Hotels, banks and clinics want a greeter in the lobby that shows a face, talks with visitors, answers on a touch screen and leads them to a room. We need a wheeled reception robot with a face screen and a larger touch screen. The customer runs a fleet of them and pays for its own repairs, so its technicians must be able to change a battery, a drive wheel or a screen on site with hand tools. Staff must be able to wheel the robot aside, even with a dead battery.

It works indoors at 10 to 35 °C, on hard floors and thin carpet, among people, and must notice steps, feet and desk edges. The customer's docks have two sprung charging pins, one 24 mm above the other and centred 270 mm above the floor, and an infrared beacon.

We expect to sell 100 a year at about €9,000, with at most €40,000 for tooling. The maker builds service machines. It has metal, plastics, printing and electronics workshops, and buys castings, mouldings, laminates, extrusions and catalogue drives.

| Need | Target or limit |
|---|---|
| Footprint | 560 × 560 mm at most |
| Height, mass | 1,500 mm, 50 kg at most |
| Screen centres above floor | touch 750 to 1,000 mm, face 1,100 to 1,400 mm |
| Turning on the spot | within a 720 mm circle |
| Speed | at least 0.8 m/s |
| Running time | 8 h |
| Floors | 1:12 ramps, also held without power; 8 mm sills |
| Stop from full speed if power fails | 0.4 m |
| Emergency stop | latching, ISO 13850; no single fault keeps the drives live |
| Hand loads | 30 N on touch screen, 20 N on face screen, 150 N down on the face's rim, 60 N down on top of the head |
| Docking error | ±25 mm sideways |
| Exchange of battery, wheel or screen | 30 min |

## Design

## What the lobby asks of the machine

I plan for 49 kg, or 481 N. A 1:12 ramp then pulls with 481 / 12 = 40 N. The hardest hand load is 150 N on the face's rim, far in front of the neck. A 30 N push at the top of a touch screen, about 940 mm up, gives 28 N m of tipping. The battery must be low, and the wheels must stand far apart.

The tooling limit spreads over few robots. It rules out large injection moulds and favours simple moulds, flat sheet and printing.

## Turning in its own width, and keeping grip

Two driven wheels stand on the middle line of a base about 540 mm wide. Four swivel casters carry the corners. The base's corners sweep a circle of 703 mm.

| Choice | Alternative | Why it loses |
|---|---|---|
| Driven wheels in the middle | Axle 150 mm further back | The front corners then sweep about 940 mm |
| Sprung drive units | Wheels fixed to the chassis | At the foot of a 1:12 ramp the floor lies 191 / 12 / 2 = 8 mm below the casters' plane, so the wheels hang free |
| Metal frame carries the head | Shell carries it | 30 N m on a 96 mm strip of 4 mm roof gives 117 MPa, too much for PVC |
| Rotationally moulded body | Injection moulding | One tool almost a metre tall would use up the tooling money |
| | Glass-fibre laminate | Hours of handwork per shell, and joined halves |

Each drive unit slides on two 12 mm rods, 20 mm down and 15 mm up. Two springs of 0.9 N/mm, compressed 36 mm, press with 65 N. With the unit's own weight a tyre bears about 106 N. At the ramp's foot it still bears 106 − 1.8 × 8 = 92 N.

More preload would add grip but take load off the casters, which keep the robot upright. At a friction of 0.6 the two tyres grip with 127 N.

## Sizing the wheel drive

The 170 mm wheel at 100 rpm runs at 0.89 m/s. A 60 W motor gives 0.191 N m; through a 30:1 gearhead at 80 % that is 4.6 N m.

- **Ramp:** 40 × 0.085 / 2 = 1.7 N m per wheel.
- **8 mm sill:** the tyre load rises to about 120 N as the springs close. It asks at most 120 × 0.42 × 0.085 = 4.3 N m, which the motor gives within its rating. The rear casters ask more when they meet the sill, 126 × 0.085 / 2 = 5.4 N m per wheel. For that moment the motor must be overloaded, at about 3.8 × 5.4 / 4.6 = 4.5 A, which its 10 A driver can supply.
- **Bearings:** the wheel's middle is 38.5 mm outside the front bearing, and the two bearings are 22 mm apart. The front one carries 106 × 60.5 / 22 = 292 N, little for a 6002 with its static rating of about 2,800 N.
- **Brakes:** each motor has a spring-applied brake of 0.12 N m. Together they hold 2 × 0.12 × 30 / 0.085 = 85 N at the floor without counting gear friction.

A latching knob behind the column opens both brakes by cable when the battery is dead.

## Carrying a leaning hand down to the floor

The head's load runs through the head plate, neck bracket, top plate, two 20 × 40 profiles, deck and four posts to the chassis plate. Steel sleeves in the roof keep the neck bolts from squeezing the PVC.

The neck bracket is weakest at its front screw row, where 82.8 × 4 mm remain. With the hand on the rim's lower front, 150 N × 0.20 m = 30 N m gives 136 MPa, against 235 MPa for the steel. The head's own weight adds roughly a tenth.

The shell and the frame differ in height as moulded. The top plate therefore slides in the profiles' slots and is clamped once it meets the roof.

## A shell that few robots can pay for

| Pieces | Material | Process and what it asks |
|---|---|---|
| Body, chest border | PVC | Rotational moulding: closed hollow forms, even walls, round edges |
| Chest panel, head housing, bezel | ABS | Vacuum forming: open forms with draft; edges routed |
| Leaf panels | ABS | Routed from sheet |
| Hatch, battery door, speaker discs; masks | ABS; acrylic | Laser cut flat |
| Neck cover, sensor and speaker mounts | PA12 | Powder printing: no tool for small, intricate parts |
| Chassis plate, bridges, carriers, brackets | mild steel S235 | Laser cut, most of them bent |
| Deck, tray | aluminium 5052-H32 | Laser cut |
| Uprights, crossbars | aluminium 6063-T6 | Sawn profile; the slots allow adjustment |
| Hubs; rods; bushes | steel C45; shaft steel; bronze | Turned |
| Posts, spacers, guides, port rings | aluminium 6061-T6 | Turned |

Gearmotors, wheels, casters, battery, screens, computer, drivers and sensors are bought. The screens use VESA 100 and VESA 75 patterns, so a replacement of the same size need not come from one source.

## Eight hours, and a stop that one fault can't defeat

An average of 60 W for 8 h is 480 Wh. A 25.6 V pack of 20 Ah would hold 512 Wh, but only when new. Worn to 80 %, a pack needs 480 / 0.8 / 25.6 = 23.4 Ah when new, so the robot has one of 25 Ah, or 640 Wh. It measures 244 × 142 × 140 mm and lies on the chassis plate behind the axle.

Two relays in series feed the motor drivers. Each coil has its own contact in the latching stop button, so either channel isolates the drives. The same button drops the brakes and leaves the screens on.

Two nickel-plated strips on the stern meet the dock's pins, and two infrared receivers find its beacon.

## Seeing steps, feet and desk tops

Two depth sensors behind the chest watch the floor ahead and one looks level for desk tops. Two more watch the floor behind. Three ultrasonic pairs in front, two at the stern and two downward cliff sensors back them up. Nothing watches the flanks, so the robot may turn on the spot only slowly, over floor it has already seen. A foot can still step in there, so each flank needs a depth sensor that watches the floor beside the base; its height and tilt have to be worked out for the corners' sweep.

## Leads, assembly and repair

The five main boards stand on one tray behind the back hatch, with their plugs within the technician's reach. Chassis leads rise through two grommets in the deck. The leads to motors, brakes and encoders need slack for the suspension.

The chassis comes first, then drive units, posts and the frame with its tray. The body is lowered over them and screwed on from below. Neck, chest and head follow, and the battery goes in last, before door and hatch are closed.

- **Battery:** four door screws and the two of the rear bracket.
- **Wheel:** with the robot on blocks, one hub screw; wheel and hub slide 24 mm outward and drop through the plate.
- **Touch screen:** eight hatch screws, then four from inside; it comes out forward.
- **Face screen:** its taped mask is peeled off to reach the bezel's screws.

## Check against the brief

| Target | Verdict |
|---|---|
| Footprint | Met: about 540 × 520 mm, with the battery door, within 560 × 560 mm |
| Height, mass | Height met: about 1,360 of 1,500 mm. Mass not shown yet: 49 of 50 kg as summed, with the leads put at 1 kg. To be weighed, as only 1 kg is to spare |
| Screen centres | Met: 862 mm (750 to 1,000) and about 1,250 mm (1,100 to 1,400) |
| Turning circle | Met: 703 of 720 mm |
| Speed | Met: 0.89 m/s against 0.8 m/s |
| 8 h | To be tested; 640 × 0.8 / 60 = 8.5 h from a pack worn to 80 % and drained to the end. Its 7 % to spare hangs on the assumed 60 W, which the trials must measure |
| Ramp | Met by calculation: 85 N of braking and, at the ramp's foot, 2 × 92 × 0.6 = 110 N of grip against 40 N. The drag of thin carpet isn't in this sum and has to be measured |
| 8 mm sill | To be tested; the casters bear 481 − 2 × 106 = 269 N, and the rear ones may ask some 0.47 × 269 = 126 N, all but the whole 127 N of grip. That is 5.4 N m per wheel, for a moment over the motor's 4.6 N m. Larger caster wheels, which climb more easily, must restore a margin before release |
| Stop in 0.4 m | To be tested; about 0.33 m expected, which needs a floor friction of 0.4. Missed down a 1:12 ramp: 49 × 0.89² / 2 / (85 − 40) = 0.43 m before any delay, so the controller must limit the speed there |
| Emergency stop | Two channels provided; conformity to be tested |
| Hand loads | Neck bracket holds by calculation, at some 150 of 235 MPa; a firm touch tips with 28 N m, and the casters lift at about 46 N m; the whole chain is to be tested |
| Docking | Reach met: the strips' straight part allows ±33 mm. From 28 − 4.5 = 23.5 mm the pins land on flush screw heads, which belong to the same pole; charging there is to be tested |
| Dead battery | Both brakes open by hand; the push needed to turn the gearheads is to be tested |
| Exchange in 30 min | To be tested; the body stays on in every case |
| 10 to 35 °C | To be tested; there is no fan |
| Steps, feet, desk edges | Not met: the flanks are blind until they have their sensors; the rest is to be tested |
| Price and tooling | Not costed; served by simple moulds, flat sheet, printing and catalogue parts. Moulds and parts have to be priced before release |

The main trade-off is grip against steadiness. A base 20 mm smaller on every side would save about 1.8 kg, but its casters would lift at (463 − 2 × 106) × 0.15 = 38 N m, not far above the 28 N m of a firm touch. That is too little among visitors. On the base as drawn, the casters lift at (481 − 2 × 106) × 0.17 = 46 N m. Whether this also holds in a brake stop has to be worked out, and so has the centre of mass: the sum puts it over the axle, but the battery lies 149 mm behind. Ballast would use up grip on the sill.

## Open points

- **Flank sensors:** hold up release. The model that follows doesn't have them yet.
- **Larger caster wheels:** hold up release too. The model still has 75 mm ones, which stand as far out as they can swing inside the skirt; larger ones must move inward, so the steadiness has to be worked out again.

design.py (build123d, millimetres) builds the pieces and their assembly, and ends with product, the parts list, where each made piece names the folder of its shop programs. Its other words: bodies: what moves as one, the first standing still; joins: how the copies of a body hold; joints: a tree, each at 0 in the pose drawn; holds_by: the pair that keeps a setting, or hand, or load; stops: copies that meet at the end of a range; couples: gears, screws, belts and cables; rolls: how it runs on the floor; springs: their two ends; cables: drawn only; order: each copy with the way it comes from, and how far; show: about six seconds of the product at work; set: formed after fitting; along: threaded on before the wire is fixed; yearly: how many are made in a year; spec: the ratings, loads, sizes and flows of such a product; drives: what moves each axis; unit: two parts of one bought reducer or screw. Part 1 of 4:

FILE: design.py
"""Reception robot with a head screen and a chest screen, on two driven wheels and four casters."""

import math
from functools import cache

from build123d import *


def sin(degrees):
    return math.sin(math.radians(degrees))


def cos(degrees):
    return math.cos(math.radians(degrees))


def tan(degrees):
    return math.tan(math.radians(degrees))


def grid(width, height, x=0, y=0):
    """The four corners of a rectangle about x, y."""
    return [(x + i * width / 2, y + j * height / 2) for j in SIDES for i in SIDES]


def circle_of(count, diameter, x=0, y=0, start=0):
    """Points spread evenly on a circle about x, y."""
    return [(x + diameter / 2 * cos(start + 360 * k / count), y + diameter / 2 * sin(start + 360 * k / count)) for k in range(count)]


def leaning(origin, lean):
    """A plane that faces the visitor and leans back: x across, y up its slope, z out of it."""
    return Plane(origin, x_dir=(1, 0, 0), z_dir=(0, -cos(lean), sin(lean)))


SIDES = (-1, 1)
FLOOR_FILLET, RIM_FILLET = 4, 6  # of formed recesses
FAR = 700  # longer than any piece is wide

# Body: base and legs in one hollow shell
BODY_WALL = 4
SKIRT_Z, SKIRT_R = 34, 7
BASE_W, BASE_FRONT, BASE_REAR, BASE_R = 542, -261, 258, 60
SIDE_LEAN, FRONT_LEAN, REAR_LEAN = 7, 2.5, 11
BASE_H, BASE_EDGE_R = 326, 28
BROW, BROW_R, NOSE = (-165, 288), 240, (-300, 220)  # the top rolls down to the front
CREST_Y, CREST_R = 40, 250
GROOVE_Z, GROOVE_H, GROOVE_DEPTH, GROOVE_END, GROOVE_END_R, GROOVE_R, LIP_R = 68, 38, 11, -115, 7, 3, 7
COLUMN_W, COLUMN_R, BLEND_R = 296, 9, 12
ANKLE, SHIN_LEAN, TOE_SLOPE, TOE_R = (-96, 319), 8, 35, 30
HEEL_Y, BACK_LEAN = 80, 2.5
TROUGH_W, TROUGH_BACK, TROUGH_DRAFT, TROUGH_R = 150, -52, 3, 66
TROUGH_TOP = 715
BACK = Plane((0, HEEL_Y, BASE_H), x_dir=(-1, 0, 0), z_dir=(0, cos(BACK_LEAN), -sin(BACK_LEAN)))
STERN = Plane((0, BASE_REAR, SKIRT_Z), x_dir=(-1, 0, 0), z_dir=(0, cos(REAR_LEAN), sin(REAR_LEAN)))

# Leaf panels, in y and z on the flank
LEAF_T, LEAF_R = 3, 2
LEAF_TIP, LEAF_EDGE = (-24, 520), [(-76, 666), (-71, 826), (-16, 943), (39, 940), (71, 826)]  # up the front, over the top and down the back
GRILLE_AT, GRILLE_HOLE, GRILLE_RINGS = (9, 782), 3, ((12, 38), (12, 64))  # holes, circle
VENT_AT, VENT_HOLE, VENT_RINGS = (-16, 629), 2, ((8, 18), (16, 36))

# Chest and shoulder
CHEST_LEAN, SHOULDER_SLOPE = 12, 3
CHEST = leaning((0, -168, 862), CHEST_LEAN)  # about the middle of the screen
SHOULDER = leaning((0, 0, 1041), 90 - SHOULDER_SLOPE)
SLAB_W, SLAB_T, SLAB_DROP, SLAB_REAR, SLAB_R, SLAB_BEND_R, CROWN = 396, 35, 273, 111, 7, 72, 7
BORDER_WALL, BORDER_INNER_R = 3, 1.5
PANEL_W, PANEL_DROP, PANEL_SINK, PANEL_WALL = 342, 249, 1.5, 3
PANEL_GAP = 1.5  # takes 0.8 of the moulded rebate, 0.2 of the panel's routed edge and the paint; the adhesive fills it
RECESS_W, RECESS_H, RECESS_R, RECESS_DRAFT = 322, 204, 10, 5  # narrower than the mask, to leave the border a ledge
CHEST_MASK, CHEST_DISPLAY, MASK_T = (342, 216), (294, 165), 2
CHEST_SLOT, CHEST_SLOT_V = (270, 20), -84
CHEST_SCREWS, RECESS_CORNERS = grid(150, 128), grid(296, 176)
CHEST_VESA = grid(100, 100)  # VESA MIS-D 100
SENSOR_V, MIC_X = 128, (-63, -33, 33, 63)
MIC_RING, CAMERA_RING = (11, 9, 6), (19, 17, 14)  # rim, shank, bore
WINDOW_W, WINDOW_DROP, WINDOW_DEPTH, WINDOW_R = 264, 236, 208, 10

# Neck and head
NECK_W, NECK_R, NECK_WALL = 152, 6, 3
NECK_FOOT, NECK_TOP = (1036, -35, 29), (1130, -79, -29)  # z, front, back
NECK_HOLE, NECK_HOLE_Y, NECK_LIP = (142, 50), -8, 4
NECK_GAP = 2  # under the head, so that the steel bracket alone carries it
HEAD_LEAN = 24
HEAD = leaning((0, -122, 1249), HEAD_LEAN)  # about the middle of the bezel
HEAD_WALL = 3
BEZEL_W, BEZEL_H, BEZEL_CORNER, BEZEL_D, BEZEL_R, BEZEL_DRAFT = 368, 246, 42, 34, 8, 3
HEAD_MASK, HEAD_MASK_R, HEAD_DISPLAY, HEAD_DISPLAY_V = (318, 194), 8, (234, 132), 5
STEP_DEPTH, STEP_DRAFT, WELL, WELL_R = 3, 40, (256, 158), 8
HEAD_SCREWS = grid(292, 158)
HEAD_VESA = grid(75, 75)  # VESA MIS-D 75
HEAD_SLOT, HEAD_SLOT_V, HEAD_PORT, HEAD_PORTS = (140, 18), -56, (38, 18), ((-49, 56), (49, 56))
HOUSING_W, HOUSING_H, HOUSING_CORNER, HOUSING_NEST, HEAD_D, HOUSING_R = 360, 238, 40, 2, 172, 14
CHEEK_TAPER, CHIN_TAPER, CROWN_TAPER = 18, 18, 24
EAR_D, EAR_T, EAR_V, EAR_BACK, EAR_HOLE, EAR_RINGS = 60, 2, 3, 117, 2.5, ((8, 14), (16, 28), (16, 46))
HOUSING_RIM = HOUSING_NEST - BEZEL_D
CHIN = Plane((0, -HOUSING_H / 2, HOUSING_RIM), x_dir=(1, 0, 0), z_dir=(0, cos(CHIN_TAPER), sin(CHIN_TAPER)))  # the housing's underside; z points into the head


def ear_plane(side):
    """On the head's side, in the head's own frame; z points out."""
    x = HOUSING_W / 2 - (EAR_BACK + HOUSING_RIM) * tan(CHEEK_TAPER)
    return Plane((side * x, EAR_V, -EAR_BACK), x_dir=(0, 1, 0), z_dir=(side * cos(CHEEK_TAPER), 0, -sin(CHEEK_TAPER)))


# Ultrasonic pairs
SONAR_PITCH, SONAR_Z, SONAR_EYES, SONAR_CAN, SONAR_SLEEVE, SONAR_SPLAY = 201, 138, 21, 16, 19, 6


def sonar_plane(k):
    """On the base's front wall, for the pair k = -1, 0 or 1; the outer two stand on the corners' rounds."""
    y = BASE_FRONT + (SONAR_Z - SKIRT_Z) * tan(FRONT_LEAN) + 0.1 * abs(k)
    return leaning((k * SONAR_PITCH, y, SONAR_Z), FRONT_LEAN).rotated((0, 0, k * SONAR_SPLAY))


STERN_SONAR_X, STERN_SONAR_V, DOCK_EYE_X, DOCK_EYE_V, DOCK_EYE_D = 132, 212, 62, 228, 12  # they look back while it reverses onto its dock
SONAR_PLANES = [*(sonar_plane(k) for k in (-1, 0, 1)), *(STERN.shift_origin(STERN.from_local_coords((side * STERN_SONAR_X, STERN_SONAR_V))) for side in SIDES)]
DOCK_EYES = [(side * DOCK_EYE_X, DOCK_EYE_V) for side in SIDES]

# Depth sensors: two behind the chest watch the floor ahead, one under it looks level for desk tops, and two on the stern watch the floor behind
DEPTH_D, DEPTH_RIM, DEPTH_L = 16, 22, 22  # M16 x 1
DEPTH_PITCH, DEPTH_SPLAY, DEPTH_LEVEL_Z = 35, 18, 530  # forward from plumb; across
DOME = (TROUGH_W / 2 - (TROUGH_BACK - ANKLE[0]) * tan(TROUGH_DRAFT) - TROUGH_R * tan(45 - TROUGH_DRAFT / 2), TROUGH_BACK - TROUGH_R, TROUGH_TOP - TROUGH_R)  # middle of the trough's upper corner
DOME_SEAT = math.sqrt(TROUGH_R ** 2 - (DEPTH_RIM / 2) ** 2)
DOME_GRIP = math.sqrt((TROUGH_R + BODY_WALL) ** 2 - (DEPTH_D / 2) ** 2) - DOME_SEAT
HOOD, HOOD_R, HOOD_V, HOOD_TILT, HOOD_REACH, HOOD_POCKET, HOOD_PORT = (48, 34), 6, 250, 45, 20, 28, 26
HOOD_SCREWS, HOOD_PILOT = [(side * 19, 0) for side in SIDES], 11
HOODS = [(side * STERN_SONAR_X, HOOD_V) for side in SIDES]
HOOD_FACE = Plane.XY.rotated((HOOD_TILT, 0, 0)).offset(HOOD_REACH)


def dome_plane(side):
    """Square to the wall in an upper corner of the trough; it looks out under the chest, to the floor on the other side."""
    aim = Vector(-side * sin(DEPTH_SPLAY), -cos(DEPTH_SPLAY) * sin(DEPTH_PITCH), -cos(DEPTH_SPLAY) * cos(DEPTH_PITCH))
    return Plane(Vector(side * DOME[0], *DOME[1:]) - aim * DOME_SEAT, x_dir=Vector(1, 0, 0) - aim * aim.X, z_dir=aim)


TROUGH_PLANES = [*(dome_plane(side) for side in SIDES), leaning((0, TROUGH_BACK, DEPTH_LEVEL_Z), 0)]


CLEAR = {3: 3.4, 4: 4.5, 5: 5.5, 6: 6.6}  # ISO 273 clearance holes
CLINCH_HOLE = {3: 4.2, 4: 5.4, 5: 6.4, 6: 8.7}
PITCH = {3: 0.5, 4: 0.7, 5: 0.8, 6: 1, 8: 1.25}
BUTTON_HEAD = {3: (5.7, 1.65, 2), 4: (7.6, 2.2, 2.5), 5: (9.5, 2.75, 3), 6: (10.5, 3.3, 4)}  # ISO 7380: diameter, height, key
PILOT = {2.2: 1.8, 2.9: 2.3}  # for thread-forming screws
HEAVY, THICK, MEDIUM, THIN, BEND_RATIO = 5, 4, 3, 2, 1.25  # sheet; inner bend radius over thickness
TAP_DEPTH, DRILL_DEPTH, PROFILE_TAP = 16, 21, 20

# Openings of the body
FLOOR_W, FLOOR_FRONT, FLOOR_REAR, FLOOR_R, FLOOR_CORNER = 494, -248, 244, 26, 124  # the corners are cut round each caster's swing
HATCH_V, HATCH_OPENING, HATCH_R, HATCH_T = 320, (190, 490), 16, 3
HATCH, HATCH_LOW, HATCH_NOTCH = (236, 610), 54, (136, 74)  # the notch leaves the two buttons free
HATCH_MIDDLE = Plane(BACK.from_local_coords((0, HATCH_V, 0)), x_dir=(-1, 0, 0), z_dir=(0, 1, 0))
HATCH_SLANT = math.ceil(HATCH_OPENING[1] / 2 * tan(BACK_LEAN))
HATCH_SCREWS = [(side * x, v) for x, v in ((107, 85), (107, 265), (107, 445), (82, 628)) for side in SIDES]
SKIRT_SCREWS, SKIRT_SLOT = [(side * 257, row * 100) for row in (-1, 0, 1) for side in SIDES], (8, 6)
DOOR_V, DOOR, DOOR_OPENING, DOOR_TOP, DOOR_CUT = 105, (296, 190), 252, 185, 18  # the battery's, in the stern; the opening runs out through the skirt
DOOR_SCREWS = grid(274, 110, y=DOOR_V + 10)
RIVET_NUT = {4: (6, 9, 11), 5: (7, 10, 12)}  # shank, countersunk head, length as set
STOP_AT, RELEASE_AT, SWITCH_AT, SOCKET_AT = (0, 625), (-48, 625), (90, 250), (-90, 250)  # two on the back, two on the stern
STOP_D, SWITCH_D, SOCKET_D = 22, 22, 16  # 22 mm series to IEC 60947-5-1; M16 x 1
KNOB_SEAT, KNOB_THREAD, KNOB_STROKE = Plane((0, 140, BASE_H)), 16, 6  # the freewheel knob, behind the column; M16 x 1
CONTACT_V, CONTACT, CONTACT_PITCH, CONTACT_BLOCK, CONTACT_SINK = 240, (80, 14), 24, (96, 52, 5), 2
CONTACT_SCREWS, CONTACT_SUNK, CONTACT_NUT_HOLE, BEZEL_SUNK = grid(56, CONTACT_PITCH), 9, 9, 6.8
ROOF_PORT, NECK_CABLE_X, TOP_CABLE_Y, CHEST_CABLE_X, MIC_PLUG_X = 28, 62, -6, 60, 48  # the ports pass an HDMI plug, 20 x 11
BREAST_OPENINGS, BREAST_R, BREAST_CUT = ((CHEST_SLOT_V, (250, 20)), (SENSOR_V, (170, 34))), 8, 17  # for the screen's plugs; for camera and microphone board
GRILLE_PORT, VENT_PORT, EAR_PORT, ACCESS_HOLE = 74, 40, 48, 14
CHIN_OPENING, CHIN_OPENING_AT = (140, 46), 94

# Chassis and casters
PLATE_Z, PLATE_INSET, PLATE_CHAMFER = SKIRT_Z - HEAVY, 3, 0.5
TRACK, WHEEL_D, WHEEL_W, RIM_D, WHEEL_WEB = 360, 170, 40, 140, 6
CUTOUT_IN, CUTOUT_OUT, CUTOUT_L = 154, FLOOR_W / 2, WHEEL_D + 4  # a wheel slides off its shaft in here and drops out
AXLE_Z = WHEEL_D / 2
CASTERS, CASTER_HOLE, CASTER_H, CASTER_D, CASTER_W, CASTER_TRAIL = grid(406, 382, y=-2), 120, 98, 75, 22, 20  # as far out as they can swing inside the skirt
CASTER_PLATE, CASTER_SCREWS = (50, 2.5), grid(38, 38)
BRIDGE_SPAN, BRIDGE_TOP, BRIDGE_FOOT, BRIDGE_TAB, TAB_PLAY = 66, (-27, 56), (54, 80), 16, 0.8  # top and foot: from the swivel toward the axle
BRIDGE_THROAT, BRIDGE_HEEL = ((20, 79), (BRIDGE_FOOT[0], 58)), 50
CLIFF, CLIFF_WINDOW, CLIFF_SCREW, CLIFFS = (27, 13, 12), (24, 9), 17, [(side * 103, -239) for side in SIDES]

# Drive unit: y points out along the axle
GEAR_FACE, GEAR_SQUARE, GEAR_L, GEAR_BOSS, GEAR_OFFSET, GEAR_RATIO = 148, 80, 44, 34, 15, 30
GEAR_SCREWS = circle_of(4, 94, GEAR_OFFSET, start=45)
MOTOR_D, MOTOR_L, ROTOR_D, BRAKE_D, BRAKE_L, ENCODER_D, ENCODER_L = 78, 60, 36, 56, 20, 44, 14
SHAFT_D, SHAFT_L, SHAFT_COLLAR, KEY_W, KEY_L, KEY_AT = 15, 30, 8, 5, 18, 19  # key DIN 6885 A 5 x 5 x 18
HUB_D, HUB_FLANGE, HUB_SPIGOT, HUB_PLAY, HUB_L, HUB_WASHER = 58, 10, 30, 0.06, 23, 24
WHEEL_SCREWS = circle_of(4, 45, start=45)
CARRIER_W, CARRIER_IN, CARRIER_LOW, CARRIER_HIGH = 148, 112, 58, 162
CARRIER_TONGUE = GEAR_SQUARE + 2
ROD_Y, ROD_X, ROD_D, ROD_PLAY, ROD_L, ROD_THREAD = 128, 58, 12, 0.12, 190, 8  # pressing closes the bushes by 0.05
BUSH_D, BUSH_TIGHT, BUSH_L, BUSH_RIM, BUSH_RIM_T = 16, 0.05, 12, 22, 2
DROOP, RISE, BUFFER_T = 20, 15, 2  # at the foot and the crest of a 9 degree ramp the floor lies 15 below and above the casters' plane
SPRING_D, SPRING_WIRE, SPRING_COILS, SPRING_FREE, SPRING_L = 20, 1.6, 12, 80, 44  # 0.9 N/mm: a tyre bears 106 N on the flat and 79 N at the ramp's foot
GUIDE_D, GUIDE_RIM, GUIDE_RIM_T = 16, 24, 3
SPRING_Z = CARRIER_HIGH + BUSH_RIM_T
ROD_PLAIN = SPRING_Z + SPRING_L - SKIRT_Z
AXLE = Plane((0, GEAR_FACE, AXLE_Z), x_dir=(0, 0, 1), z_dir=(0, 1, 0))  # on the gearhead's face; x points up
RODS = grid(2 * ROD_Y, 2 * ROD_X)

# Battery and electrics
BATTERY, BATTERY_Y, PAD, PAD_SQUEEZE = (244, 142, 140), 149, (100, 16, 8), 2.5
STRAP_W, STRAP_FOOT, STRAP_LIP, STRAP_SET, STRAP_WINDOW = 160, 27, 28, 4, (110, 34)
BATTERY_PLAY, HANDLE, HANDLE_T, HANDLE_Z = 0.5, (104, 25, 25), 1.5, 37  # the handle's width, reach and height
STRAP_TOP = SKIRT_Z + BATTERY[2] + PAD[2] - PAD_SQUEEZE
STRAP_SCREWS = grid(132, BATTERY[1] + 38, y=BATTERY_Y)
BOND_AT = (-92, 58)  # on a spot of the chassis plate that is masked from the powder
DRIVER, DRIVERS, DRIVER_SCREW = (56, 100, 28), ((-45, -155), (45, -155)), 45
CONVERTER, CONVERTER_AT, CONVERTER_SCREW = (74, 74, 32), (0, 85), 44
BOARD_T, BOARD_HOLE, BOARD_EDGE, BOARD_STANDOFF = 1.6, 3.2, 5, 10

# The boards on the tray, as they are seen through the hatch: to the right of the middle, and above the floor
POWER_BOARD, POWER_AT, BOND_SCREW = (160, 100), (0, 455), 2
POWER_PLUGS = {"socket": (-58, -38), "dock": (-42, -38), "battery": (-20, -38), "switch": (15, -38), "converter": (34, -38), "right drive": (51, -33), "left drive": (65, -33),
               "left brake": (-73, 14), "right brake": (-73, 28), "release": (-63, 42), "stop": (-47, 42), "controller": (-22, 42), "freewheel": (-73, -28)}
FUSE_BOARD, FUSE_AT, FUSE_SCREWS = (160, 26), (0, 524), [(x, 0) for x in (-75, -25, 25, 75)]
FUSE_PLUGS = {"converter": (-60, 6), "controller": (-40, 6), "chest": (-10, 6), "head": (10, 6), "computer": (40, 6), "amplifier": (60, 6)}
CONTROL_BOARD, CONTROL_AT = (112, 86), (-31, 586)
CONTROL_PLUGS = {"supply": (32, 37), "computer": (14, 37), "stern": (-8, 37), "front": (-32, 37), "power": (49, 0),
                 "right drive": (-38, -37), "right encoder": (-19, -37), "cliff": (0, -37), "left encoder": (19, -37), "left drive": (38, -37), "depth": (-50, -10), "gauge": (49, -25)}
AMPLIFIER, AMPLIFIER_AT = (56, 84), (59, CONTROL_AT[1])
AMPLIFIER_PLUGS = {"supply": (14, -27), "sound": (-14, -27), "left torso": (14, 14), "right torso": (-14, 14), "left head": (14, 27), "right head": (-14, 27)}
COMPUTER, COMPUTER_AT = (146, 102), (0, 686)
COMPUTER_INLETS = {"supply": (55, -46), "sound": (0, -46), "controller": (-55, -46)}
MIC_BOARD, MIC_BOARD_W, MIC_BOARD_SCREWS, CAMERA_SCREW, LENS_D, LENS_HOLE = (160, 24), -16, 75, 14, 13.6, 14.6
SCREEN_PAD, GLASS_T, TAPE, FOAM_TAPE, TAPE_INSET = 4, 2, 0.05, 0.5, 0.5
CHEST_SCREEN, HEAD_SCREEN = (312, 192, 30), (248, 150, 27.5)
BIG_SPEAKER, SMALL_SPEAKER, SPEAKER_L, SPEAKER_EAR, RING_T = 70, 50, 20, 4.5, 9
SONAR_PLATE, SONAR_BACK, SONAR_SCREW, SONAR_RIB, GLUE = (46, 26, 5), 9.5, 9, 3, 0.1

# Frame
POST_D, POST_L = 16, 195
POSTS = grid(BATTERY[0] + POST_D + 2 * BATTERY_PLAY, 200)  # the rear pair guides the battery
DECK, DECK_Z = (300, 260), SKIRT_Z + POST_L
DECK_TOP = DECK_Z + MEDIUM
PROFILE, SLOT, SLOT_LIP, SLOT_ROOM, SLOT_DEPTH, CORE = 20, 6.2, 1.8, 11, 6.1, 4.2  # 20 series profile, slot 6
UPRIGHT_X, UPRIGHT_Y, UPRIGHT_L = 100, 40, 755
FRAME_FRONT, FRAME_REAR = UPRIGHT_Y - PROFILE, UPRIGHT_Y + PROFILE
CROSSBAR_Z, CROSSBAR_L = (350, 825), 2 * UPRIGHT_X - PROFILE
CLIP_EYE, CLIP_REACH, CLIP_GAP = 24, 14, 5
GROMMETS, GROMMET_HOLE, GROMMET_BORE = [(side * NECK_CABLE_X, UPRIGHT_Y + CLIP_REACH) for side in SIDES], 36, 30  # under the clips
FOOT_LEG, FOOT_SCREW = 42, 28
TRAY, TRAY_Z = (2 * UPRIGHT_X + PROFILE, 346), 573
TRAY_SCREWS = [(side * UPRIGHT_X, TRAY_Z + row * 158) for row in (-1, 0, 1) for side in SIDES]
TRAY_FACE = Plane((0, FRAME_FRONT - MEDIUM, 0), x_dir=(-1, 0, 0), z_dir=(0, 1, 0))
TOP_FRONT, TOP_LOW, TOP_WINDOW, TOP_SCREWS = 16, 922, (140, 975), grid(2 * UPRIGHT_X, 30, y=953)  # the window's width and upper edge
ACCESS = [(x, round((z - BASE_H) / cos(BACK_LEAN))) for x, z in TOP_SCREWS]  # in the back, for a driver
NECK_REAR, NECK_BRACKET_W, NECK_WEB, NECK_LEAN, NECK_SCREWS, NECK_SLEEVE = 58, 96, (-8, 1043), 26, grid(70, 18, y=35), 10
FLANGE_BACK, FLANGE_TOP, FLANGE_V, DOWEL = 122, -53, -64, (5, 10)  # where head plate and neck bracket meet, in the head's frame
FLANGE_SCREWS, FLANGE_DOWELS = [(k * 32, FLANGE_V) for k in (-1, 0, 1)], [(side * 16, FLANGE_V) for side in SIDES]
HEAD_PLATE, HEAD_PLATE_WINDOW, HEAD_WINDOW_R, HEAD_FOOT_W, HEAD_FOOT_L, HEAD_TAB = (312, 178), (230, 148), 40, 220, 62, 12
CROWN_V, CROWN_PITCH, CHEEK_X, CHEEK_PITCH, RIM_BLOCK, RIM_PILOT = 102, 100, 164, 90, 16, 12
RIM_SCREWS = [(k * CROWN_PITCH, CROWN_V) for k in (-1, 0, 1)] + grid(2 * CHEEK_X, CHEEK_PITCH)
SPACER_D, SPACER_L, SPACER_TAP = 10, BEZEL_D - STEP_DEPTH - HEAD_WALL, 10
BATTERY_PLUG, GAUGE_PLUG, PANEL_DEVICE_L, STOP_STROKE, SWITCH_STROKE = (95, 31), (-35, 20), 32, 4, 2
DRIVER_PLUGS = {"supply": (0, -27), "motor": (-12, 25), "command": (12, 25)}
CONVERTER_PLUGS = {"in": (-25, -20), "out": (25, -20)}
COMPUTER_PLUGS = {"head": 55, "chest": 33, "microphones": 11, "camera": -11}  # on the upper edge, to the visitor's right
SOCKET, HEAD_PLUG_X = (14, 10, 8), 56
CHIN_FLOOR = HEAD.location * CHIN.location
BODY_TOP = SHOULDER.offset(-SLAB_T)
BREAST = CHEST.offset(-SLAB_T)


def board_screws(size, x=0, y=0):
    return grid(size[0] - 2 * BOARD_EDGE, size[1] - 2 * BOARD_EDGE, x, y)


# ---------------------------------------------------------------- Outer forms; with an inset they give the room inside


def rim_of(faces):
    """The edges that bound a patch of faces."""
    edges = [edge for face in faces for edge in face.edges()]
    return [edge for edge in edges if sum(edge.is_same(other) for other in edges) == 1]


def plan(plane, width, low, high, radius):
    """A rounded rectangle on a plane, centred across, from low to high."""
    with BuildSketch(plane) as sketch:
        with Locations((0, (low + high) / 2)):
            RectangleRounded(width, high - low, radius)
    return sketch.sketch


def beyond(plane):
    """All that lies on the z side of a plane."""
    return Solid.make_box(4 * FAR, 4 * FAR, 2 * FAR, plane.shift_origin(plane.from_local_coords((-2 * FAR, -2 * FAR, 0))))


def side_view(point):
    return point.Y, point.Z


def meeting(a, b):
    """Where two planes that run across the robot meet, in y and z."""
    (p, q), (r, s) = side_view(a.z_dir), side_view(b.z_dir)
    u, v = a.z_dir.dot(a.origin), b.z_dir.dot(b.origin)
    return (u * s - q * v) / (p * s - q * r), (p * v - u * r) / (p * s - q * r)


def corner_at(corners, point):
    return corners.sort_by_distance((*point, 0))[0]


def base_walls(inset, low, high):
    """Four leaning flats with round corners."""
    def wall(offset, lean):
        way = math.copysign(1, offset)
        return [(offset - way * ((z - SKIRT_Z) * tan(lean) + inset / cos(lean)), z) for z in (low, high)]

    with BuildPart() as walls:
        with BuildSketch(Plane.XZ):
            Polygon(*wall(BASE_W / 2, SIDE_LEAN), *reversed(wall(-BASE_W / 2, SIDE_LEAN)), align=None)
        extrude(amount=FAR / 2, both=True)
        with BuildSketch(Plane.YZ):
            Polygon(*wall(BASE_REAR, REAR_LEAN), *reversed(wall(BASE_FRONT, FRONT_LEAN)), align=None)
        extrude(amount=FAR / 2, both=True, mode=Mode.INTERSECT)
        fillet(walls.edges().group_by(Axis.Z)[1], BASE_R - inset)
    return walls.part


def groove_form(inset):
    """The groove above the front lip."""
    with BuildPart() as groove:
        with BuildSketch(Plane.YZ):
            with Locations((GROOVE_END + inset, GROOVE_Z - inset)):
                RectangleRounded(FAR / 2, GROOVE_H + 2 * inset, GROOVE_END_R + inset, align=(Align.MAX, Align.MIN))
        extrude(amount=FAR / 2, both=True)
        add(base_walls(GROOVE_DEPTH + inset, SKIRT_Z, BASE_H), mode=Mode.SUBTRACT)
        fillet(groove.edges(Select.NEW), GROOVE_R + inset)
    return groove.part


def base_form(inset):
    with BuildPart() as base:
        add(base_walls(inset, SKIRT_Z + inset, BASE_H + BASE_EDGE_R))
        with BuildSketch(Plane.YZ) as profile:
            Polygon((NOSE[0], 0), (-NOSE[0], 0), (-NOSE[0], BASE_H), (CREST_Y, BASE_H), BROW, NOSE, align=None)
            fillet(corner_at(profile.vertices(), BROW), BROW_R)
            fillet(corner_at(profile.vertices(), (CREST_Y, BASE_H)), CREST_R)
            offset(amount=-inset, kind=Kind.INTERSECTION)
        extrude(amount=FAR / 2, both=True, mode=Mode.INTERSECT)
        fillet(rim_of(base.faces().filter_by(lambda f: f.normal_at().Z > 0.7)), BASE_EDGE_R - inset)
        fillet(base.faces().sort_by(Axis.Z)[0].edges(), SKIRT_R - inset)
        add(groove_form(inset), mode=Mode.SUBTRACT)
        fillet(base.edges(Select.NEW), LIP_R - inset)
    return base.part


def column_form(inset):
    """The legs and torso: up the shins, along the back of the chest slab and under the shoulder."""
    toe, shin = leaning((0, *ANKLE), 90 - TOE_SLOPE).offset(-inset), leaning((0, *ANKLE), -SHIN_LEAN).offset(-inset)
    breast, top, back = CHEST.offset(-SLAB_T - inset), SHOULDER.offset(-SLAB_T - inset), BACK.offset(-inset)
    foot = Plane.XY.offset(BROW[1] - BASE_EDGE_R - 2 * BODY_WALL)
    corners = [meeting(a, b) for a, b in ((foot, back), (back, top), (top, breast), (breast, shin), (shin, toe), (toe, foot))]
    with BuildPart() as trough:
        half = TROUGH_W / 2 + inset - (TROUGH_BACK + inset - ANKLE[0]) * tan(TROUGH_DRAFT)
        wide = half + FAR / 2 * tan(TROUGH_DRAFT)
        with BuildSketch():
            Polygon((half, TROUGH_BACK + inset), (-half, TROUGH_BACK + inset), (-wide, TROUGH_BACK + inset - FAR / 2), (wide, TROUGH_BACK + inset - FAR / 2), align=None)
        extrude(amount=TROUGH_TOP + inset)
        fillet([e for e in trough.edges() if e.center().Z > 1 and e.center().Y > -FAR / 3], TROUGH_R + inset)
    with BuildPart() as column:
        with BuildSketch(Plane.YZ) as profile:
            Polygon(*corners, align=None)
            for corner, radius in zip(corners[2:], (SLAB_BEND_R - SLAB_T - inset, TOE_R - inset, TOE_R + inset)):
                fillet(corner_at(profile.vertices(), corner), radius)
        extrude(amount=COLUMN_W / 2 - inset, both=True)
        add(trough.part, mode=Mode.SUBTRACT)
        mouth = [e for e in column.edges(Select.NEW) if e.center().Z > foot.origin.Z + 1]
        sides = [e for f in column.faces().filter_by(Plane.YZ) for e in f.edges() if e.center().Z > foot.origin.Z + 1]
        nape = column.edges().filter_by(Axis.X).sort_by(Axis.Z)[-1]
        fillet([*mouth, *sides, nape], COLUMN_R - inset)
    return column.part


@cache
def body_form(inset=0):
    with BuildPart() as body:
        add(base_form(inset))
        add(column_form(inset))
        fillet(body.edges(Select.NEW), BLEND_R + inset)
    return body.part


@cache
def slab_face(depth):
    """All that lies behind the chest's face and under the crowned shoulder, by depth or more."""
    radius = (PANEL_W / 2) ** 2 / (2 * CROWN)
    with BuildPart() as slab:
        with BuildSketch(Plane(SHOULDER.from_local_coords((0, FAR / 3, 0)), x_dir=(1, 0, 0), z_dir=-SHOULDER.y_dir)):
            with Locations((0, CROWN - radius)):
                Circle(radius - depth)
            with Locations((0, -FAR / 3)):
                Rectangle(SLAB_W + SLAB_T, FAR, mode=Mode.INTERSECT)
        extrude(amount=FAR)
        split(bisect_by=CHEST.offset(-depth), keep=Keep.BOTTOM)
        fillet(slab.faces().sort_by(Axis(CHEST.origin, CHEST.z_dir))[-1].edges().sort_by(Axis.Z)[-1], SLAB_BEND_R - depth)
    return slab.part


def slab_back(depth):
    """All that lies behind the slab's underside, which is depth below its face."""
    corners = [meeting(a, b) for a, b in ((Plane.XY, Plane.XZ.offset(-FAR)), (Plane.XZ.offset(-FAR), SHOULDER.offset(-depth)), (SHOULDER.offset(-depth), CHEST.offset(-depth)), (CHEST.offset(-depth), Plane.XY))]
    with BuildPart() as back:
        with BuildSketch(Plane.YZ) as profile:
            Polygon(*corners, align=None)
            fillet(corner_at(profile.vertices(), corners[2]), SLAB_BEND_R - depth)
        extrude(amount=FAR / 2, both=True)
    return back.part


def across_chest(v):
    """The plane square to the chest at the height v; z points up the chest."""
    return Plane(CHEST.from_local_coords((0, v, 0)), x_dir=(1, 0, 0), z_dir=CHEST.y_dir)


def sharp_edges(part):
    """The edges at which two faces meet at an angle."""
    found = []
    for edge in part.edges():
        faces = [f for f in part.faces() if any(edge.is_same(e) for e in f.edges())]
        if len(faces) == 2 and faces[0].normal_at(edge @ 0.5).get_angle(faces[1].normal_at(edge @ 0.5)) > 20:
            found.append(edge)
    return found


@cache
def border_form(inset=0):
    """The frame round chest and shoulder, with a rebate for the panel and a window behind it."""
    with BuildPart() as rebate:
        with BuildSketch(CHEST.offset(SLAB_T)) as outline:
            with Locations((0, -PANEL_DROP - PANEL_GAP - inset)):
                Rectangle(PANEL_W + 2 * (PANEL_GAP + inset), FAR, align=(Align.CENTER, Align.MIN))
            fillet(outline.vertices().group_by(Axis.Y)[0], PANEL_GAP + inset)
        extrude(amount=-FAR)
        add(slab_face(PANEL_SINK + PANEL_WALL + inset), mode=Mode.SUBTRACT)
        if inset:
            fillet([e for e in rebate.edges(Select.NEW) if abs(e.center().X) > PANEL_W / 2 or e.center().Z < CHEST.origin.Z - PANEL_DROP / 2], inset)
    with BuildPart() as window:
        with BuildSketch(CHEST.offset(SLAB_T)) as outline:
            with Locations((0, -WINDOW_DROP - inset)):
                Rectangle(WINDOW_W + 2 * inset, FAR, align=(Align.CENTER, Align.MIN))
            Rectangle(RECESS_W + 2 * (RIM_FILLET + inset), RECESS_H + 2 * (RIM_FILLET + inset))
            fillet(outline.vertices().filter_by(lambda v: v.Y < RECESS_H and (abs(v.X) > RECESS_W / 2 or v.Y < -RECESS_H)), WINDOW_R + inset)
        extrude(amount=-SLAB_T - WINDOW_DEPTH - inset)
        far_end = window.faces().sort_by(Axis(CHEST.origin, CHEST.z_dir))[0]
        fillet([e for e in far_end.edges() if e.length > FAR / 4 and abs(e.center().X) > 1 and e.center().Z > CHEST.origin.Z], WINDOW_R + inset)
    with BuildPart() as border:
        add(slab_face(inset))
        with Locations((0, SLAB_REAR - inset, CHEST.origin.Z)):
            Box(SLAB_W - 2 * inset, FAR, FAR, align=(Align.CENTER, Align.MAX, Align.CENTER), mode=Mode.INTERSECT)
        split(bisect_by=across_chest(inset - SLAB_DROP))
        add(slab_back(SLAB_T - inset), mode=Mode.SUBTRACT)
        fillet(sharp_edges(border.part), SLAB_R - inset)
        add(rebate.part, mode=Mode.SUBTRACT)
        add(window.part, mode=Mode.SUBTRACT)
    return border.part


@cache
def border_room():
    with BuildPart() as room:
        add(border_form(BORDER_WALL + BORDER_INNER_R))
        offset(amount=BORDER_INNER_R)
    return room.part


def pocket(plane, size, radius, depth, draft):
    """A drafted pocket below a plane; it reaches 5 above it."""
    def level(z):
        grow = z * tan(draft)
        return plan(plane.offset(z), size[0] + 2 * grow, -size[1] / 2 - grow, size[1] / 2 + grow, radius + grow)

    with BuildPart() as hollow:
        loft([level(-depth), level(5)], ruled=True)
    return hollow.part


@cache
def panel_form(inset=0):
    """The chest panel's face with the screen's recess, in the chest's own frame."""
    with BuildPart() as recess:
        add(pocket(Plane.XY, (RECESS_W + 2 * inset, RECESS_H + 2 * inset), RECESS_R + inset, SLAB_T - PANEL_WALL + inset, RECESS_DRAFT))
        fillet(recess.faces().sort_by(Axis.Z)[0].edges(), FLOOR_FILLET + inset)
    with BuildPart() as panel:
        add(CHEST.to_local_coords(slab_face(PANEL_SINK + inset)))
        add(recess.part, mode=Mode.SUBTRACT)
        fillet(panel.edges(Select.NEW), RIM_FILLET - inset)
    return panel.part


@cache
def housing_form(inset=0, past=0):
    """The back of the head, in the head's own frame; past carries it on beyond the rim."""
    def level(z):
        back = HOUSING_RIM - z
        return plan(Plane.XY.offset(z), HOUSING_W - 2 * (back * tan(CHEEK_TAPER) + inset / cos(CHEEK_TAPER)), -HOUSING_H / 2 + back * tan(CHIN_TAPER) + inset / cos(CHIN_TAPER), HOUSING_H / 2 - back * tan(CROWN_TAPER) - inset / cos(CROWN_TAPER), HOUSING_CORNER - inset)

    with BuildPart() as housing:
        loft([level(inset - HEAD_D), level(HOUSING_RIM + past)], ruled=True)
        fillet(housing.faces().sort_by(Axis.Z)[0].edges(), HOUSING_R - inset)
    return housing.part


@cache
def bezel_form(inset=0, past=0):
    """The face of the head with the step for the mask and the well for the screen."""
    def level(z):
        shrink = (BEZEL_D + z) * tan(BEZEL_DRAFT) + inset
        return plan(Plane.XY.offset(z), BEZEL_W - 2 * shrink, shrink - BEZEL_H / 2, BEZEL_H / 2 - shrink, BEZEL_CORNER - shrink)

    slope = STEP_DEPTH * tan(STEP_DRAFT) + inset / cos(STEP_DRAFT) + 1
    with BuildPart() as hollow:
        add(pocket(Plane.XY, [size + 2 * slope for size in HEAD_MASK], HEAD_MASK_R + slope, STEP_DEPTH + inset, STEP_DRAFT))
        fillet(hollow.faces().sort_by(Axis.Z)[0].edges(), 1 + inset)
        add(pocket(Plane.XY.offset(-STEP_DEPTH), [size + 2 * inset for size in WELL], WELL_R + inset, BEZEL_D - HEAD_WALL - STEP_DEPTH + inset, BEZEL_DRAFT))
        fillet(hollow.faces().sort_by(Axis.Z)[0].edges(), FLOOR_FILLET + inset)
    with BuildPart() as bezel:
        loft([level(-BEZEL_D - past), level(-inset)], ruled=True)
        fillet(bezel.faces().sort_by(Axis.Z)[-1].edges(), BEZEL_R - inset)
        add(hollow.part, mode=Mode.SUBTRACT)
        for z in (-inset, -inset - STEP_DEPTH):
            land = next(f for f in bezel.faces().filter_by(Plane.XY) if abs(f.center().Z - z) < 0.01)
            fillet(land.inner_wires()[0].edges(), RIM_FILLET - 1 - inset)
    return bezel.part


def neck_form(inset=0):
    with BuildPart() as neck:
        loft([plan(Plane.XY.offset(z), NECK_W - 2 * inset, front + inset / cos(HEAD_LEAN), back - inset / cos(HEAD_LEAN), NECK_R - inset) for z, front, back in (NECK_FOOT, NECK_TOP)], ruled=True)
    return neck.part


# ---------------------------------------------------------------- Shells and what shows on them


def pierce(plane, points, diameter, depth, above=2):
    """Holes square to a plane, from a little above it to depth below it, in the part being built."""
    with Locations(plane), Locations(*[(x, y, above) for x, y in points]):
        Cylinder(diameter / 2, depth + above, align=(Align.CENTER, Align.CENTER, Align.MAX), mode=Mode.SUBTRACT)


def rings_of(rings, x=0, y=0):
    """A loudspeaker's holes: one in the middle, and circles of them round it."""
    return [(x, y), *(point for count, diameter in rings for point in circle_of(count, diameter, x, y, 180 / count))]


def flank(side):
    """On the column's side, with z pointing out."""
    return Plane((side * COLUMN_W / 2, 0, 0), x_dir=(0, side, 0), z_dir=(side, 0, 0))


def rivet_nut_seats():
    """Plane, points and thread of the rivet nuts; all are set from outside."""
    return [(Plane.XY.offset(SKIRT_Z).rotated((0, 180, 0)), SKIRT_SCREWS, 5), (BACK, HATCH_SCREWS, 4), (STERN, DOOR_SCREWS, 4), (BREAST, CHEST_SCREWS, 4)]


def body_holes():
    """Plane, points, diameter and depth of the plain holes that are drilled in the body."""
    through = BODY_WALL + 3
    return [
        *[(plane, [(side * SONAR_EYES / 2, 0) for side in SIDES], SONAR_SLEEVE + 0.4, through + 3) for plane in SONAR_PLANES],
        *[(flank(side), [(side * GRILLE_AT[0], GRILLE_AT[1])], GRILLE_PORT, through) for side in SIDES],
        *[(flank(side), [(side * VENT_AT[0], VENT_AT[1])], VENT_PORT, through) for side in SIDES],
        (BREAST, CHEST_VESA, CLEAR[4], through),
        (BODY_TOP, NECK_SCREWS, NECK_SLEEVE + 0.2, through),
        (BODY_TOP, [(side * NECK_CABLE_X, TOP_CABLE_Y) for side in SIDES], ROOF_PORT, through),
        (BACK, ACCESS, ACCESS_HOLE, through),
        (BACK, [STOP_AT, RELEASE_AT], STOP_D + 0.3, through),
        (STERN, [SWITCH_AT], SWITCH_D + 0.3, through),
        (STERN, [SOCKET_AT], SOCKET_D + 0.3, through),
        (STERN, DOCK_EYES, DOCK_EYE_D + 0.3, through),
        *[(plane, [(0, 0)], DEPTH_D + 0.3, through) for plane in TROUGH_PLANES],
        (STERN, HOODS, HOOD_PORT, through),
        (STERN, [(x + across, v) for x, v in HOODS for across, _ in HOOD_SCREWS], CLEAR[3], through),
        (KNOB_SEAT, [(0, 0)], KNOB_THREAD + 0.3, through),
        (STERN, [(x, CONTACT_V + v) for x, v in CONTACT_SCREWS], CLEAR[4], through),
    ]


@cache
def make_body():
    """Rigid PVC takes up no moisture, takes glue and paint, and grows with heat as the ABS covers do; 10 K move its roof 0.5 against the tower."""
    with BuildPart() as body:
        add(body_form())
        add(body_form(BODY_WALL), mode=Mode.SUBTRACT)
        with BuildSketch(Plane.XY.offset(SKIRT_Z - 1)):
            add(plan(Plane.XY, FLOOR_W, FLOOR_FRONT, FLOOR_REAR, FLOOR_R))
            with Locations(*CASTERS):
                Circle(FLOOR_CORNER / 2)
        extrude(amount=BODY_WALL + 2, mode=Mode.SUBTRACT)
        extrude(plan(HATCH_MIDDLE, HATCH_OPENING[0], -HATCH_OPENING[1] / 2, HATCH_OPENING[1] / 2, HATCH_R), HATCH_SLANT + BODY_WALL, both=True, mode=Mode.SUBTRACT)
        extrude(plan(STERN.offset(1), DOOR_OPENING, -2 * HATCH_R, DOOR_TOP, HATCH_R), -DOOR_CUT - 1, mode=Mode.SUBTRACT)
        for v, (width, height) in BREAST_OPENINGS:
            extrude(plan(BREAST.offset(1), width, v - height / 2, v + height / 2, BREAST_R), -BREAST_CUT - 1, mode=Mode.SUBTRACT)
        with BuildPart(mode=Mode.SUBTRACT):
            for plane, points, diameter, depth in body_holes():
                with Locations(plane), Locations(*[(x, y, 3) for x, y in points]):
                    Cylinder(diameter / 2, depth + 3, align=(Align.CENTER, Align.CENTER, Align.MAX))
            for plane, points, size in rivet_nut_seats():
                shank, head, _ = RIVET_NUT[size]
                with Locations(plane), Locations(*points):
                    CounterSinkHole(shank / 2, head / 2, BODY_WALL + 3, 90, mode=Mode.ADD)
    return body.part


BORDER_VENTS = [(side * 150, -SLAB_DROP + 18) for side in SIDES]


@cache
def make_chest_border():
    """A hollow frame of its own, because a formed panel can't wrap round the slab's edge"""
    with BuildPart() as border:
        add(CHEST.to_local_coords(border_form()))
        add(CHEST.to_local_coords(border_room()), mode=Mode.SUBTRACT)
        pierce(Plane.XY.offset(BORDER_WALL + 2 - SLAB_T), BORDER_VENTS, 6, BORDER_WALL + 4, above=0)
    return border.part.fix()


PANEL_DEPTH = 238
NECK_OPENING = Plane(CHEST.to_local_coords(SHOULDER.from_local_coords((0, NECK_HOLE_Y, CROWN - PANEL_SINK))), x_dir=(1, 0, 0), z_dir=(0, 1, 0))


def panel_holes():
    floor, face = Plane.XY.offset(PANEL_WALL - SLAB_T), Plane.XY.offset(-PANEL_SINK)
    return [(floor, CHEST_SCREWS + CHEST_VESA + RECESS_CORNERS, CLEAR[4], PANEL_WALL + 3), (face, [(x, SENSOR_V) for x in MIC_X], MIC_RING[1] + 0.1, PANEL_WALL + 4),
            (face, [(0, SENSOR_V)], CAMERA_RING[1] + 0.1, PANEL_WALL + 4)]


@cache
def make_chest_panel():
    """In the chest's frame. The face below the bend is flat"""
    with BuildPart() as panel:
        add(panel_form())
        with Locations((0, -PANEL_DROP, 0)):
            Box(PANEL_W, FAR, PANEL_DEPTH, align=(Align.CENTER, Align.MIN, Align.MAX), mode=Mode.INTERSECT)
        add(panel_form(PANEL_WALL), mode=Mode.SUBTRACT)
        with BuildSketch(Plane.XY.offset(PANEL_WALL + 1 - SLAB_T)):
            with Locations((0, CHEST_SLOT_V)):
                RectangleRounded(*CHEST_SLOT, 4)
        extrude(amount=-PANEL_WALL - 2, mode=Mode.SUBTRACT)
        with BuildSketch(NECK_OPENING):
            RectangleRounded(*NECK_HOLE, NECK_R)
        extrude(amount=16, both=True, mode=Mode.SUBTRACT)
        for hole in panel_holes():
            pierce(*hole)
    return panel.part


@cache
def make_neck_cover():
    """Printed, with a lip that stands in the shoulder"""
    opening = Plane(CHEST.location * NECK_OPENING.location)
    with BuildPart() as lip:
        extrude(plan(opening.offset(-SLAB_T / 2), NECK_HOLE[0] - 0.8, 0.4 - NECK_HOLE[1] / 2, NECK_HOLE[1] / 2 - 0.4, NECK_R - 0.4), SLAB_T)
        add(slab_face(PANEL_SINK + NECK_LIP), mode=Mode.SUBTRACT)
        add(slab_face(-1), mode=Mode.INTERSECT)
    with BuildPart() as room:
        add(neck_form(NECK_WALL))
        add(slab_face(-2), mode=Mode.SUBTRACT)
    with BuildPart() as neck:
        add(neck_form())
        add(slab_face(PANEL_SINK), mode=Mode.SUBTRACT)
        split(bisect_by=Plane(CHIN_FLOOR).offset(-NECK_GAP), keep=Keep.BOTTOM)
        add(lip.part)
        add(room.part, mode=Mode.SUBTRACT)
        extrude(plan(opening.offset(-SLAB_T / 2), NECK_HOLE[0] - 5, 2.5 - NECK_HOLE[1] / 2, NECK_HOLE[1] / 2 - 2.5, NECK_R - 2.5), SLAB_T * 0.8, mode=Mode.SUBTRACT)
    return neck.part


def housing_holes():
    return [(ear_plane(side), [(0, 0)], EAR_PORT, HEAD_WALL + 3) for side in SIDES]


@cache
def make_head_housing():
    with BuildPart() as housing:
        add(housing_form())
        add(housing_form(HEAD_WALL, past=1), mode=Mode.SUBTRACT)
        with BuildSketch(CHIN.offset(-1)):  # inside the neck
            with Locations((0, CHIN_OPENING_AT)):
                RectangleRounded(*CHIN_OPENING, NECK_R)
        extrude(amount=HEAD_WALL + 2, mode=Mode.SUBTRACT)
        for hole in housing_holes():
            pierce(*hole)
    return housing.part

def rim_block(rim, taper, pitch, count):
    """Bonded inside the housing's rim, with the head plate as the jig. Its screws stand along x, and the housing's outer edge is at y = rim"""
    wall = rim - (BEZEL_D + MEDIUM + HOUSING_RIM) * tan(taper) - HEAD_WALL / cos(taper)
    with BuildPart() as bar:
        with BuildSketch(Plane.YZ):
            Polygon((-HEAD_TAB / 2, 0), (-HEAD_TAB / 2, -RIM_BLOCK), (wall - RIM_BLOCK * tan(taper), -RIM_BLOCK), (wall, 0), align=None)
        extrude(amount=(count - 1) * pitch / 2 + RIM_BLOCK, both=True)
        with GridLocations(pitch, 0, count, 1):
            Hole(PILOT[2.9] / 2, RIM_PILOT)
    return bar.part


def make_crown_block():
    return rim_block(HOUSING_H / 2 - CROWN_V, CROWN_TAPER, CROWN_PITCH, 3)


def make_cheek_block():
    return rim_block(HOUSING_W / 2 - CHEEK_X, CHEEK_TAPER, CHEEK_PITCH, 2)


def bezel_openings():
    return [((0, HEAD_SLOT_V), HEAD_SLOT), *((at, HEAD_PORT) for at in HEAD_PORTS)]


@cache
def make_head_bezel():
    floor = Plane.XY.offset(HEAD_WALL - BEZEL_D)
    with BuildPart() as bezel:
        add(bezel_form())
        add(bezel_form(HEAD_WALL, past=1), mode=Mode.SUBTRACT)
        with BuildSketch(floor.offset(1)):
            for at, size in bezel_openings():
                with Locations(at):
                    RectangleRounded(*size, 5)
        extrude(amount=-HEAD_WALL - 2, mode=Mode.SUBTRACT)
        pierce(floor, HEAD_VESA, CLEAR[4], HEAD_WALL + 1)
        with Locations(*[(x, y, -STEP_DEPTH) for x, y in HEAD_SCREWS]):
            CounterSinkHole(CLEAR[3] / 2, BEZEL_SUNK / 2, HEAD_WALL + 1, 90)
    return bezel.part


def leaf_outline(side):
    """Seen from outside: a chain of arcs from the tip up the front edge, over the top and down the back."""
    points = [(side * y, z) for y, z in (LEAF_TIP, *LEAF_EDGE, LEAF_TIP)]
    with BuildSketch() as leaf:
        with BuildLine():
            arc = ThreePointArc(*points[:3])
            for point in points[3:]:
                arc = TangentArc(arc @ 1, point, tangent=arc % 1)
        make_face()
        fillet(corner_at(leaf.vertices(), points[0]), LEAF_R + 1)
    return leaf.sketch


def leaf_holes(side):
    return [(rings_of(GRILLE_RINGS, side * GRILLE_AT[0], GRILLE_AT[1]), GRILLE_HOLE), (rings_of(VENT_RINGS, side * VENT_AT[0], VENT_AT[1]), VENT_HOLE)]


@cache
def make_right_leaf():
    with BuildPart() as leaf:
        extrude(leaf_outline(1), LEAF_T, dir=(0, 0, 1))
        fillet(leaf.faces().sort_by(Axis.Z)[-1].edges(), LEAF_R)
        for points, diameter in leaf_holes(1):
            pierce(Plane.XY.offset(LEAF_T), points, diameter, LEAF_T)
    return leaf.part


def make_left_leaf():
    with BuildPart() as leaf:
        mirror(make_right_leaf(), about=Plane.YZ)
    return leaf.part


def make_speaker_disc():
    with BuildPart() as disc:
        with BuildSketch():
            Circle(EAR_D / 2)
            with Locations(*rings_of(EAR_RINGS)):
                Circle(EAR_HOLE / 2, mode=Mode.SUBTRACT)
        extrude(amount=EAR_T)
    return disc.part


def mask(size, radius, display, shift, thickness=MASK_T):
    with BuildPart() as frame:
        with BuildSketch():
            RectangleRounded(*size, radius)
            with Locations((0, shift)):
                RectangleRounded(*display, 1, mode=Mode.SUBTRACT)
        extrude(amount=thickness)
    return frame.part


def make_chest_mask():
    return mask(CHEST_MASK, 1, CHEST_DISPLAY, 0)


def make_mask_tape():
    """Adhesive acrylic foam that bonds the chest mask all round to the border of the screen's glass"""
    return mask([size - 2 * TAPE_INSET for size in CHEST_SCREEN[:2]], 7, [size + 2 * TAPE_INSET for size in CHEST_DISPLAY], 0, FOAM_TAPE)


def make_head_mask():
    return mask(HEAD_MASK, HEAD_MASK_R, HEAD_DISPLAY, HEAD_DISPLAY_V)


def make_hatch():
    """The service hatch in the back, with air slots low and high; its two ears cover the access holes"""
    with BuildPart() as hatch:
        with BuildSketch() as outline:
            with Locations((0, HATCH_LOW)):
                Rectangle(*HATCH, align=(Align.CENTER, Align.MIN))
            with Locations((0, HATCH_LOW + HATCH[1])):
                Rectangle(*HATCH_NOTCH, align=(Align.CENTER, Align.MAX), mode=Mode.SUBTRACT)
            fillet(outline.vertices(), HATCH_R)
            with Locations(*HATCH_SCREWS):
                Circle(CLEAR[4] / 2, mode=Mode.SUBTRACT)
            with Locations(*[(0, HATCH_V + side * 190) for side in SIDES]), GridLocations(76, 12, 2, 5):
                SlotOverall(64, 5, mode=Mode.SUBTRACT)
        extrude(amount=HATCH_T)
    return hatch.part


def make_battery_door():
    """In the stern"""
    return flat(DOOR, HATCH_R, HATCH_T, [([(x, v - DOOR_V) for x, v in DOOR_SCREWS], CLEAR[4])])


def turned(points):
    """A body of revolution about z from a profile of (radius, z)."""
    with BuildPart() as part:
        with BuildSketch(Plane.XZ):
            Polygon(*points, align=None)
        revolve(axis=Axis.Z)
    return part.part


RING_RIM, RING_L, EDGE = 1.2, 6, 0.3


def port_ring(rim, shank, bore):
    """The rim's back is at z = 0."""
    with BuildPart() as ring:
        add(turned([(bore / 2, -RING_L), (shank / 2, -RING_L), (shank / 2, 0), (rim / 2, 0), (rim / 2, RING_RIM), (bore / 2, RING_RIM)]))
        ends = ring.edges().filter_by(GeomType.CIRCLE).group_by(Axis.Z)
        chamfer([ends[k].sort_by(SortBy.RADIUS)[-1] for k in (0, -1)], EDGE)
    return ring.part


def make_microphone_port():
    return port_ring(*MIC_RING)


def make_camera_ring():
    return port_ring(*CAMERA_RING)


def make_sonar_holder():
    """Its sleeves stand in the wall's holes, and the rib between them stops on the wall."""
    eyes = [(side * SONAR_EYES / 2, 0) for side in SIDES]
    with BuildPart() as holder:
        with BuildSketch(Plane.XY.offset(-SONAR_BACK)):
            RectangleRounded(*SONAR_PLATE[:2], 5)
        extrude(amount=-SONAR_PLATE[2])
        with BuildSketch(Plane.XY.offset(-SONAR_BACK)):
            with Locations(*eyes):
                Circle(SONAR_SLEEVE / 2)
        extrude(amount=SONAR_BACK + 1)
        chamfer(holder.edges().group_by(Axis.Z)[-1], EDGE)
        with BuildSketch(Plane.XY.offset(-SONAR_BACK)):
            Rectangle(SONAR_RIB, SONAR_SLEEVE - 5)
        extrude(amount=SONAR_BACK - BODY_WALL - GLUE)
        pierce(Plane.XY, eyes, SONAR_CAN + 0.6, SONAR_BACK + SONAR_PLATE[2])
        pierce(Plane.XY.offset(-SONAR_BACK), [(0, side * SONAR_SCREW) for side in SIDES], PILOT[2.2], SONAR_PLATE[2], above=0)
    return holder.part


def make_sensor_hood():
    """Stands on the stern at z = 0, screwed from inside, and tips a depth sensor toward the floor"""
    with BuildPart() as hood:
        with BuildSketch(HOOD_FACE):
            RectangleRounded(*HOOD, HOOD_R)
        extrude(amount=-HOOD_REACH - HOOD[1])
        chamfer(hood.faces().sort_by(Axis(HOOD_FACE.origin, HOOD_FACE.z_dir))[-1].edges(), 1)
        split(bisect_by=Plane.XY)
        pierce(HOOD_FACE, [(0, 0)], DEPTH_D + 0.4, BODY_WALL)
        pierce(HOOD_FACE.offset(-BODY_WALL), [(0, 0)], HOOD_POCKET, HOOD_REACH + HOOD[1], above=0)
        pierce(Plane.XY.offset(HOOD_PILOT), HOOD_SCREWS, PILOT[2.9], HOOD_PILOT, above=0)
    return hood.part


def make_sensor_carrier():
    """Bonded behind the row of ports, in the chest's frame; a duct leads to each microphone"""
    screws = [(side * x, SENSOR_V) for x in (CAMERA_SCREW, MIC_BOARD_SCREWS) for side in SIDES]
    ducts = [(x, SENSOR_V) for x in MIC_X]
    seat = Plane.XY.offset(MIC_BOARD_W)
    with BuildPart() as carrier:
        with BuildSketch(seat.offset(4)):
            with Locations((0, SENSOR_V)):
                RectangleRounded(*MIC_BOARD, 3)
        extrude(amount=-MIC_BOARD_W)
        add(CHEST.to_local_coords(slab_face(PANEL_SINK + PANEL_WALL)), mode=Mode.INTERSECT)
        with BuildSketch(seat):
            with Locations(*screws):
                Circle(3.5)
            with Locations(*ducts):
                Circle(MIC_RING[1] / 2 + 2)
        extrude(amount=4)
        pierce(Plane.XY, ducts, MIC_RING[1] + 0.8, -MIC_BOARD_W)
        pierce(Plane.XY, [(0, SENSOR_V)], CAMERA_RING[1] + 0.8, -MIC_BOARD_W)
        pierce(seat.offset(9.5), screws, PILOT[2.9], 9.5, above=0)
    return carrier.part


def speaker_ring(diameter, port=0):
    """Bonded to the shell behind a grille; a spigot centres it in the wall's port"""
    with BuildPart() as ring:
        Cylinder(diameter / 2 + 2 * SPEAKER_EAR, RING_T, align=(Align.CENTER, Align.CENTER, Align.MIN))
        if port:
            barrel(port - 0.6, 1 - BODY_WALL, 0)
            chamfer(ring.edges().sort_by(Axis.Z)[0], CHAMFER)
        pierce(Plane.XY.offset(RING_T), [(0, 0)], diameter - 2, RING_T + BODY_WALL)
        pierce(Plane.XY.offset(RING_T), speaker_ears(diameter), PILOT[2.9], RING_T)
    return ring.part


def speaker_ears(diameter):
    return [(0, side * (diameter / 2 + SPEAKER_EAR)) for side in SIDES]


def make_torso_speaker_ring():
    return speaker_ring(BIG_SPEAKER, GRILLE_PORT)


def make_head_speaker_ring():
    return speaker_ring(SMALL_SPEAKER)


def make_contact_block():
    """Carries the two docking contacts on the stern; its holes take the nuts that clamp each screw to its strip"""
    with BuildPart() as block:
        with BuildSketch():
            RectangleRounded(*CONTACT_BLOCK[:2], 10)
        extrude(amount=CONTACT_BLOCK[2])
        chamfer(block.edges().group_by(Axis.Z)[-1], 1.5)
        with BuildSketch(Plane.XY.offset(CONTACT_BLOCK[2])):
            with GridLocations(0, CONTACT_PITCH, 1, 2):
                SlotOverall(CONTACT[0] + 0.6, CONTACT[1] + 0.6)
        extrude(amount=-CONTACT_SINK, mode=Mode.SUBTRACT)
        pierce(Plane.XY.offset(CONTACT_BLOCK[2]), CONTACT_SCREWS, CONTACT_NUT_HOLE, CONTACT_BLOCK[2])
    return block.part


def make_charging_contact():
    with BuildPart() as strip:
        with BuildSketch():
            SlotOverall(*CONTACT)
        extrude(amount=THICK)
        with Locations(*[(x, 0, THICK) for x, _ in CONTACT_SCREWS[:2]]):
            CounterSinkHole(CLEAR[4] / 2, CONTACT_SUNK / 2, THICK, 90)
    return strip.part


# ---------------------------------------------------------------- Chassis, drive units and frame

UP, DOWN = (Align.CENTER, Align.CENTER, Align.MIN), (Align.CENTER, Align.CENTER, Align.MAX)


def flat(size, radius, thickness, holes=(), y=0):
    """A plate with round corners; holes: (points, diameter)."""
    with BuildPart() as plate:
        with BuildSketch():
            with Locations((0, y)):
                RectangleRounded(*size, radius)
            for points, diameter in holes:
                with Locations(*points):
                    Circle(diameter / 2, mode=Mode.SUBTRACT)
        extrude(amount=thickness)
    return plate.part


def bent(path, thickness, width):
    """A strip, width across x, bent along a centre line in y and z."""
    with BuildPart() as strip:
        with BuildSketch(Plane.YZ):
            with BuildLine():
                FilletPolyline(*path, radius=(BEND_RATIO + 0.5) * thickness)
            trace(line_width=thickness)
        extrude(amount=width / 2, both=True)
        ends = [e for e in strip.edges() if abs(e.length - thickness) < 1e-3 and min((e.center() - Vector(side * width / 2, *end)).length for side in SIDES for end in (path[0], path[-1])) < 1e-3]
        fillet(ends, 3)
    return strip.part


DRIVER_SCREWS = [(x, y + side * DRIVER_SCREW) for x, y in DRIVERS for side in SIDES]
CLIFF_SCREWS = [(x + side * CLIFF_SCREW, y) for x, y in CLIFFS for side in SIDES]
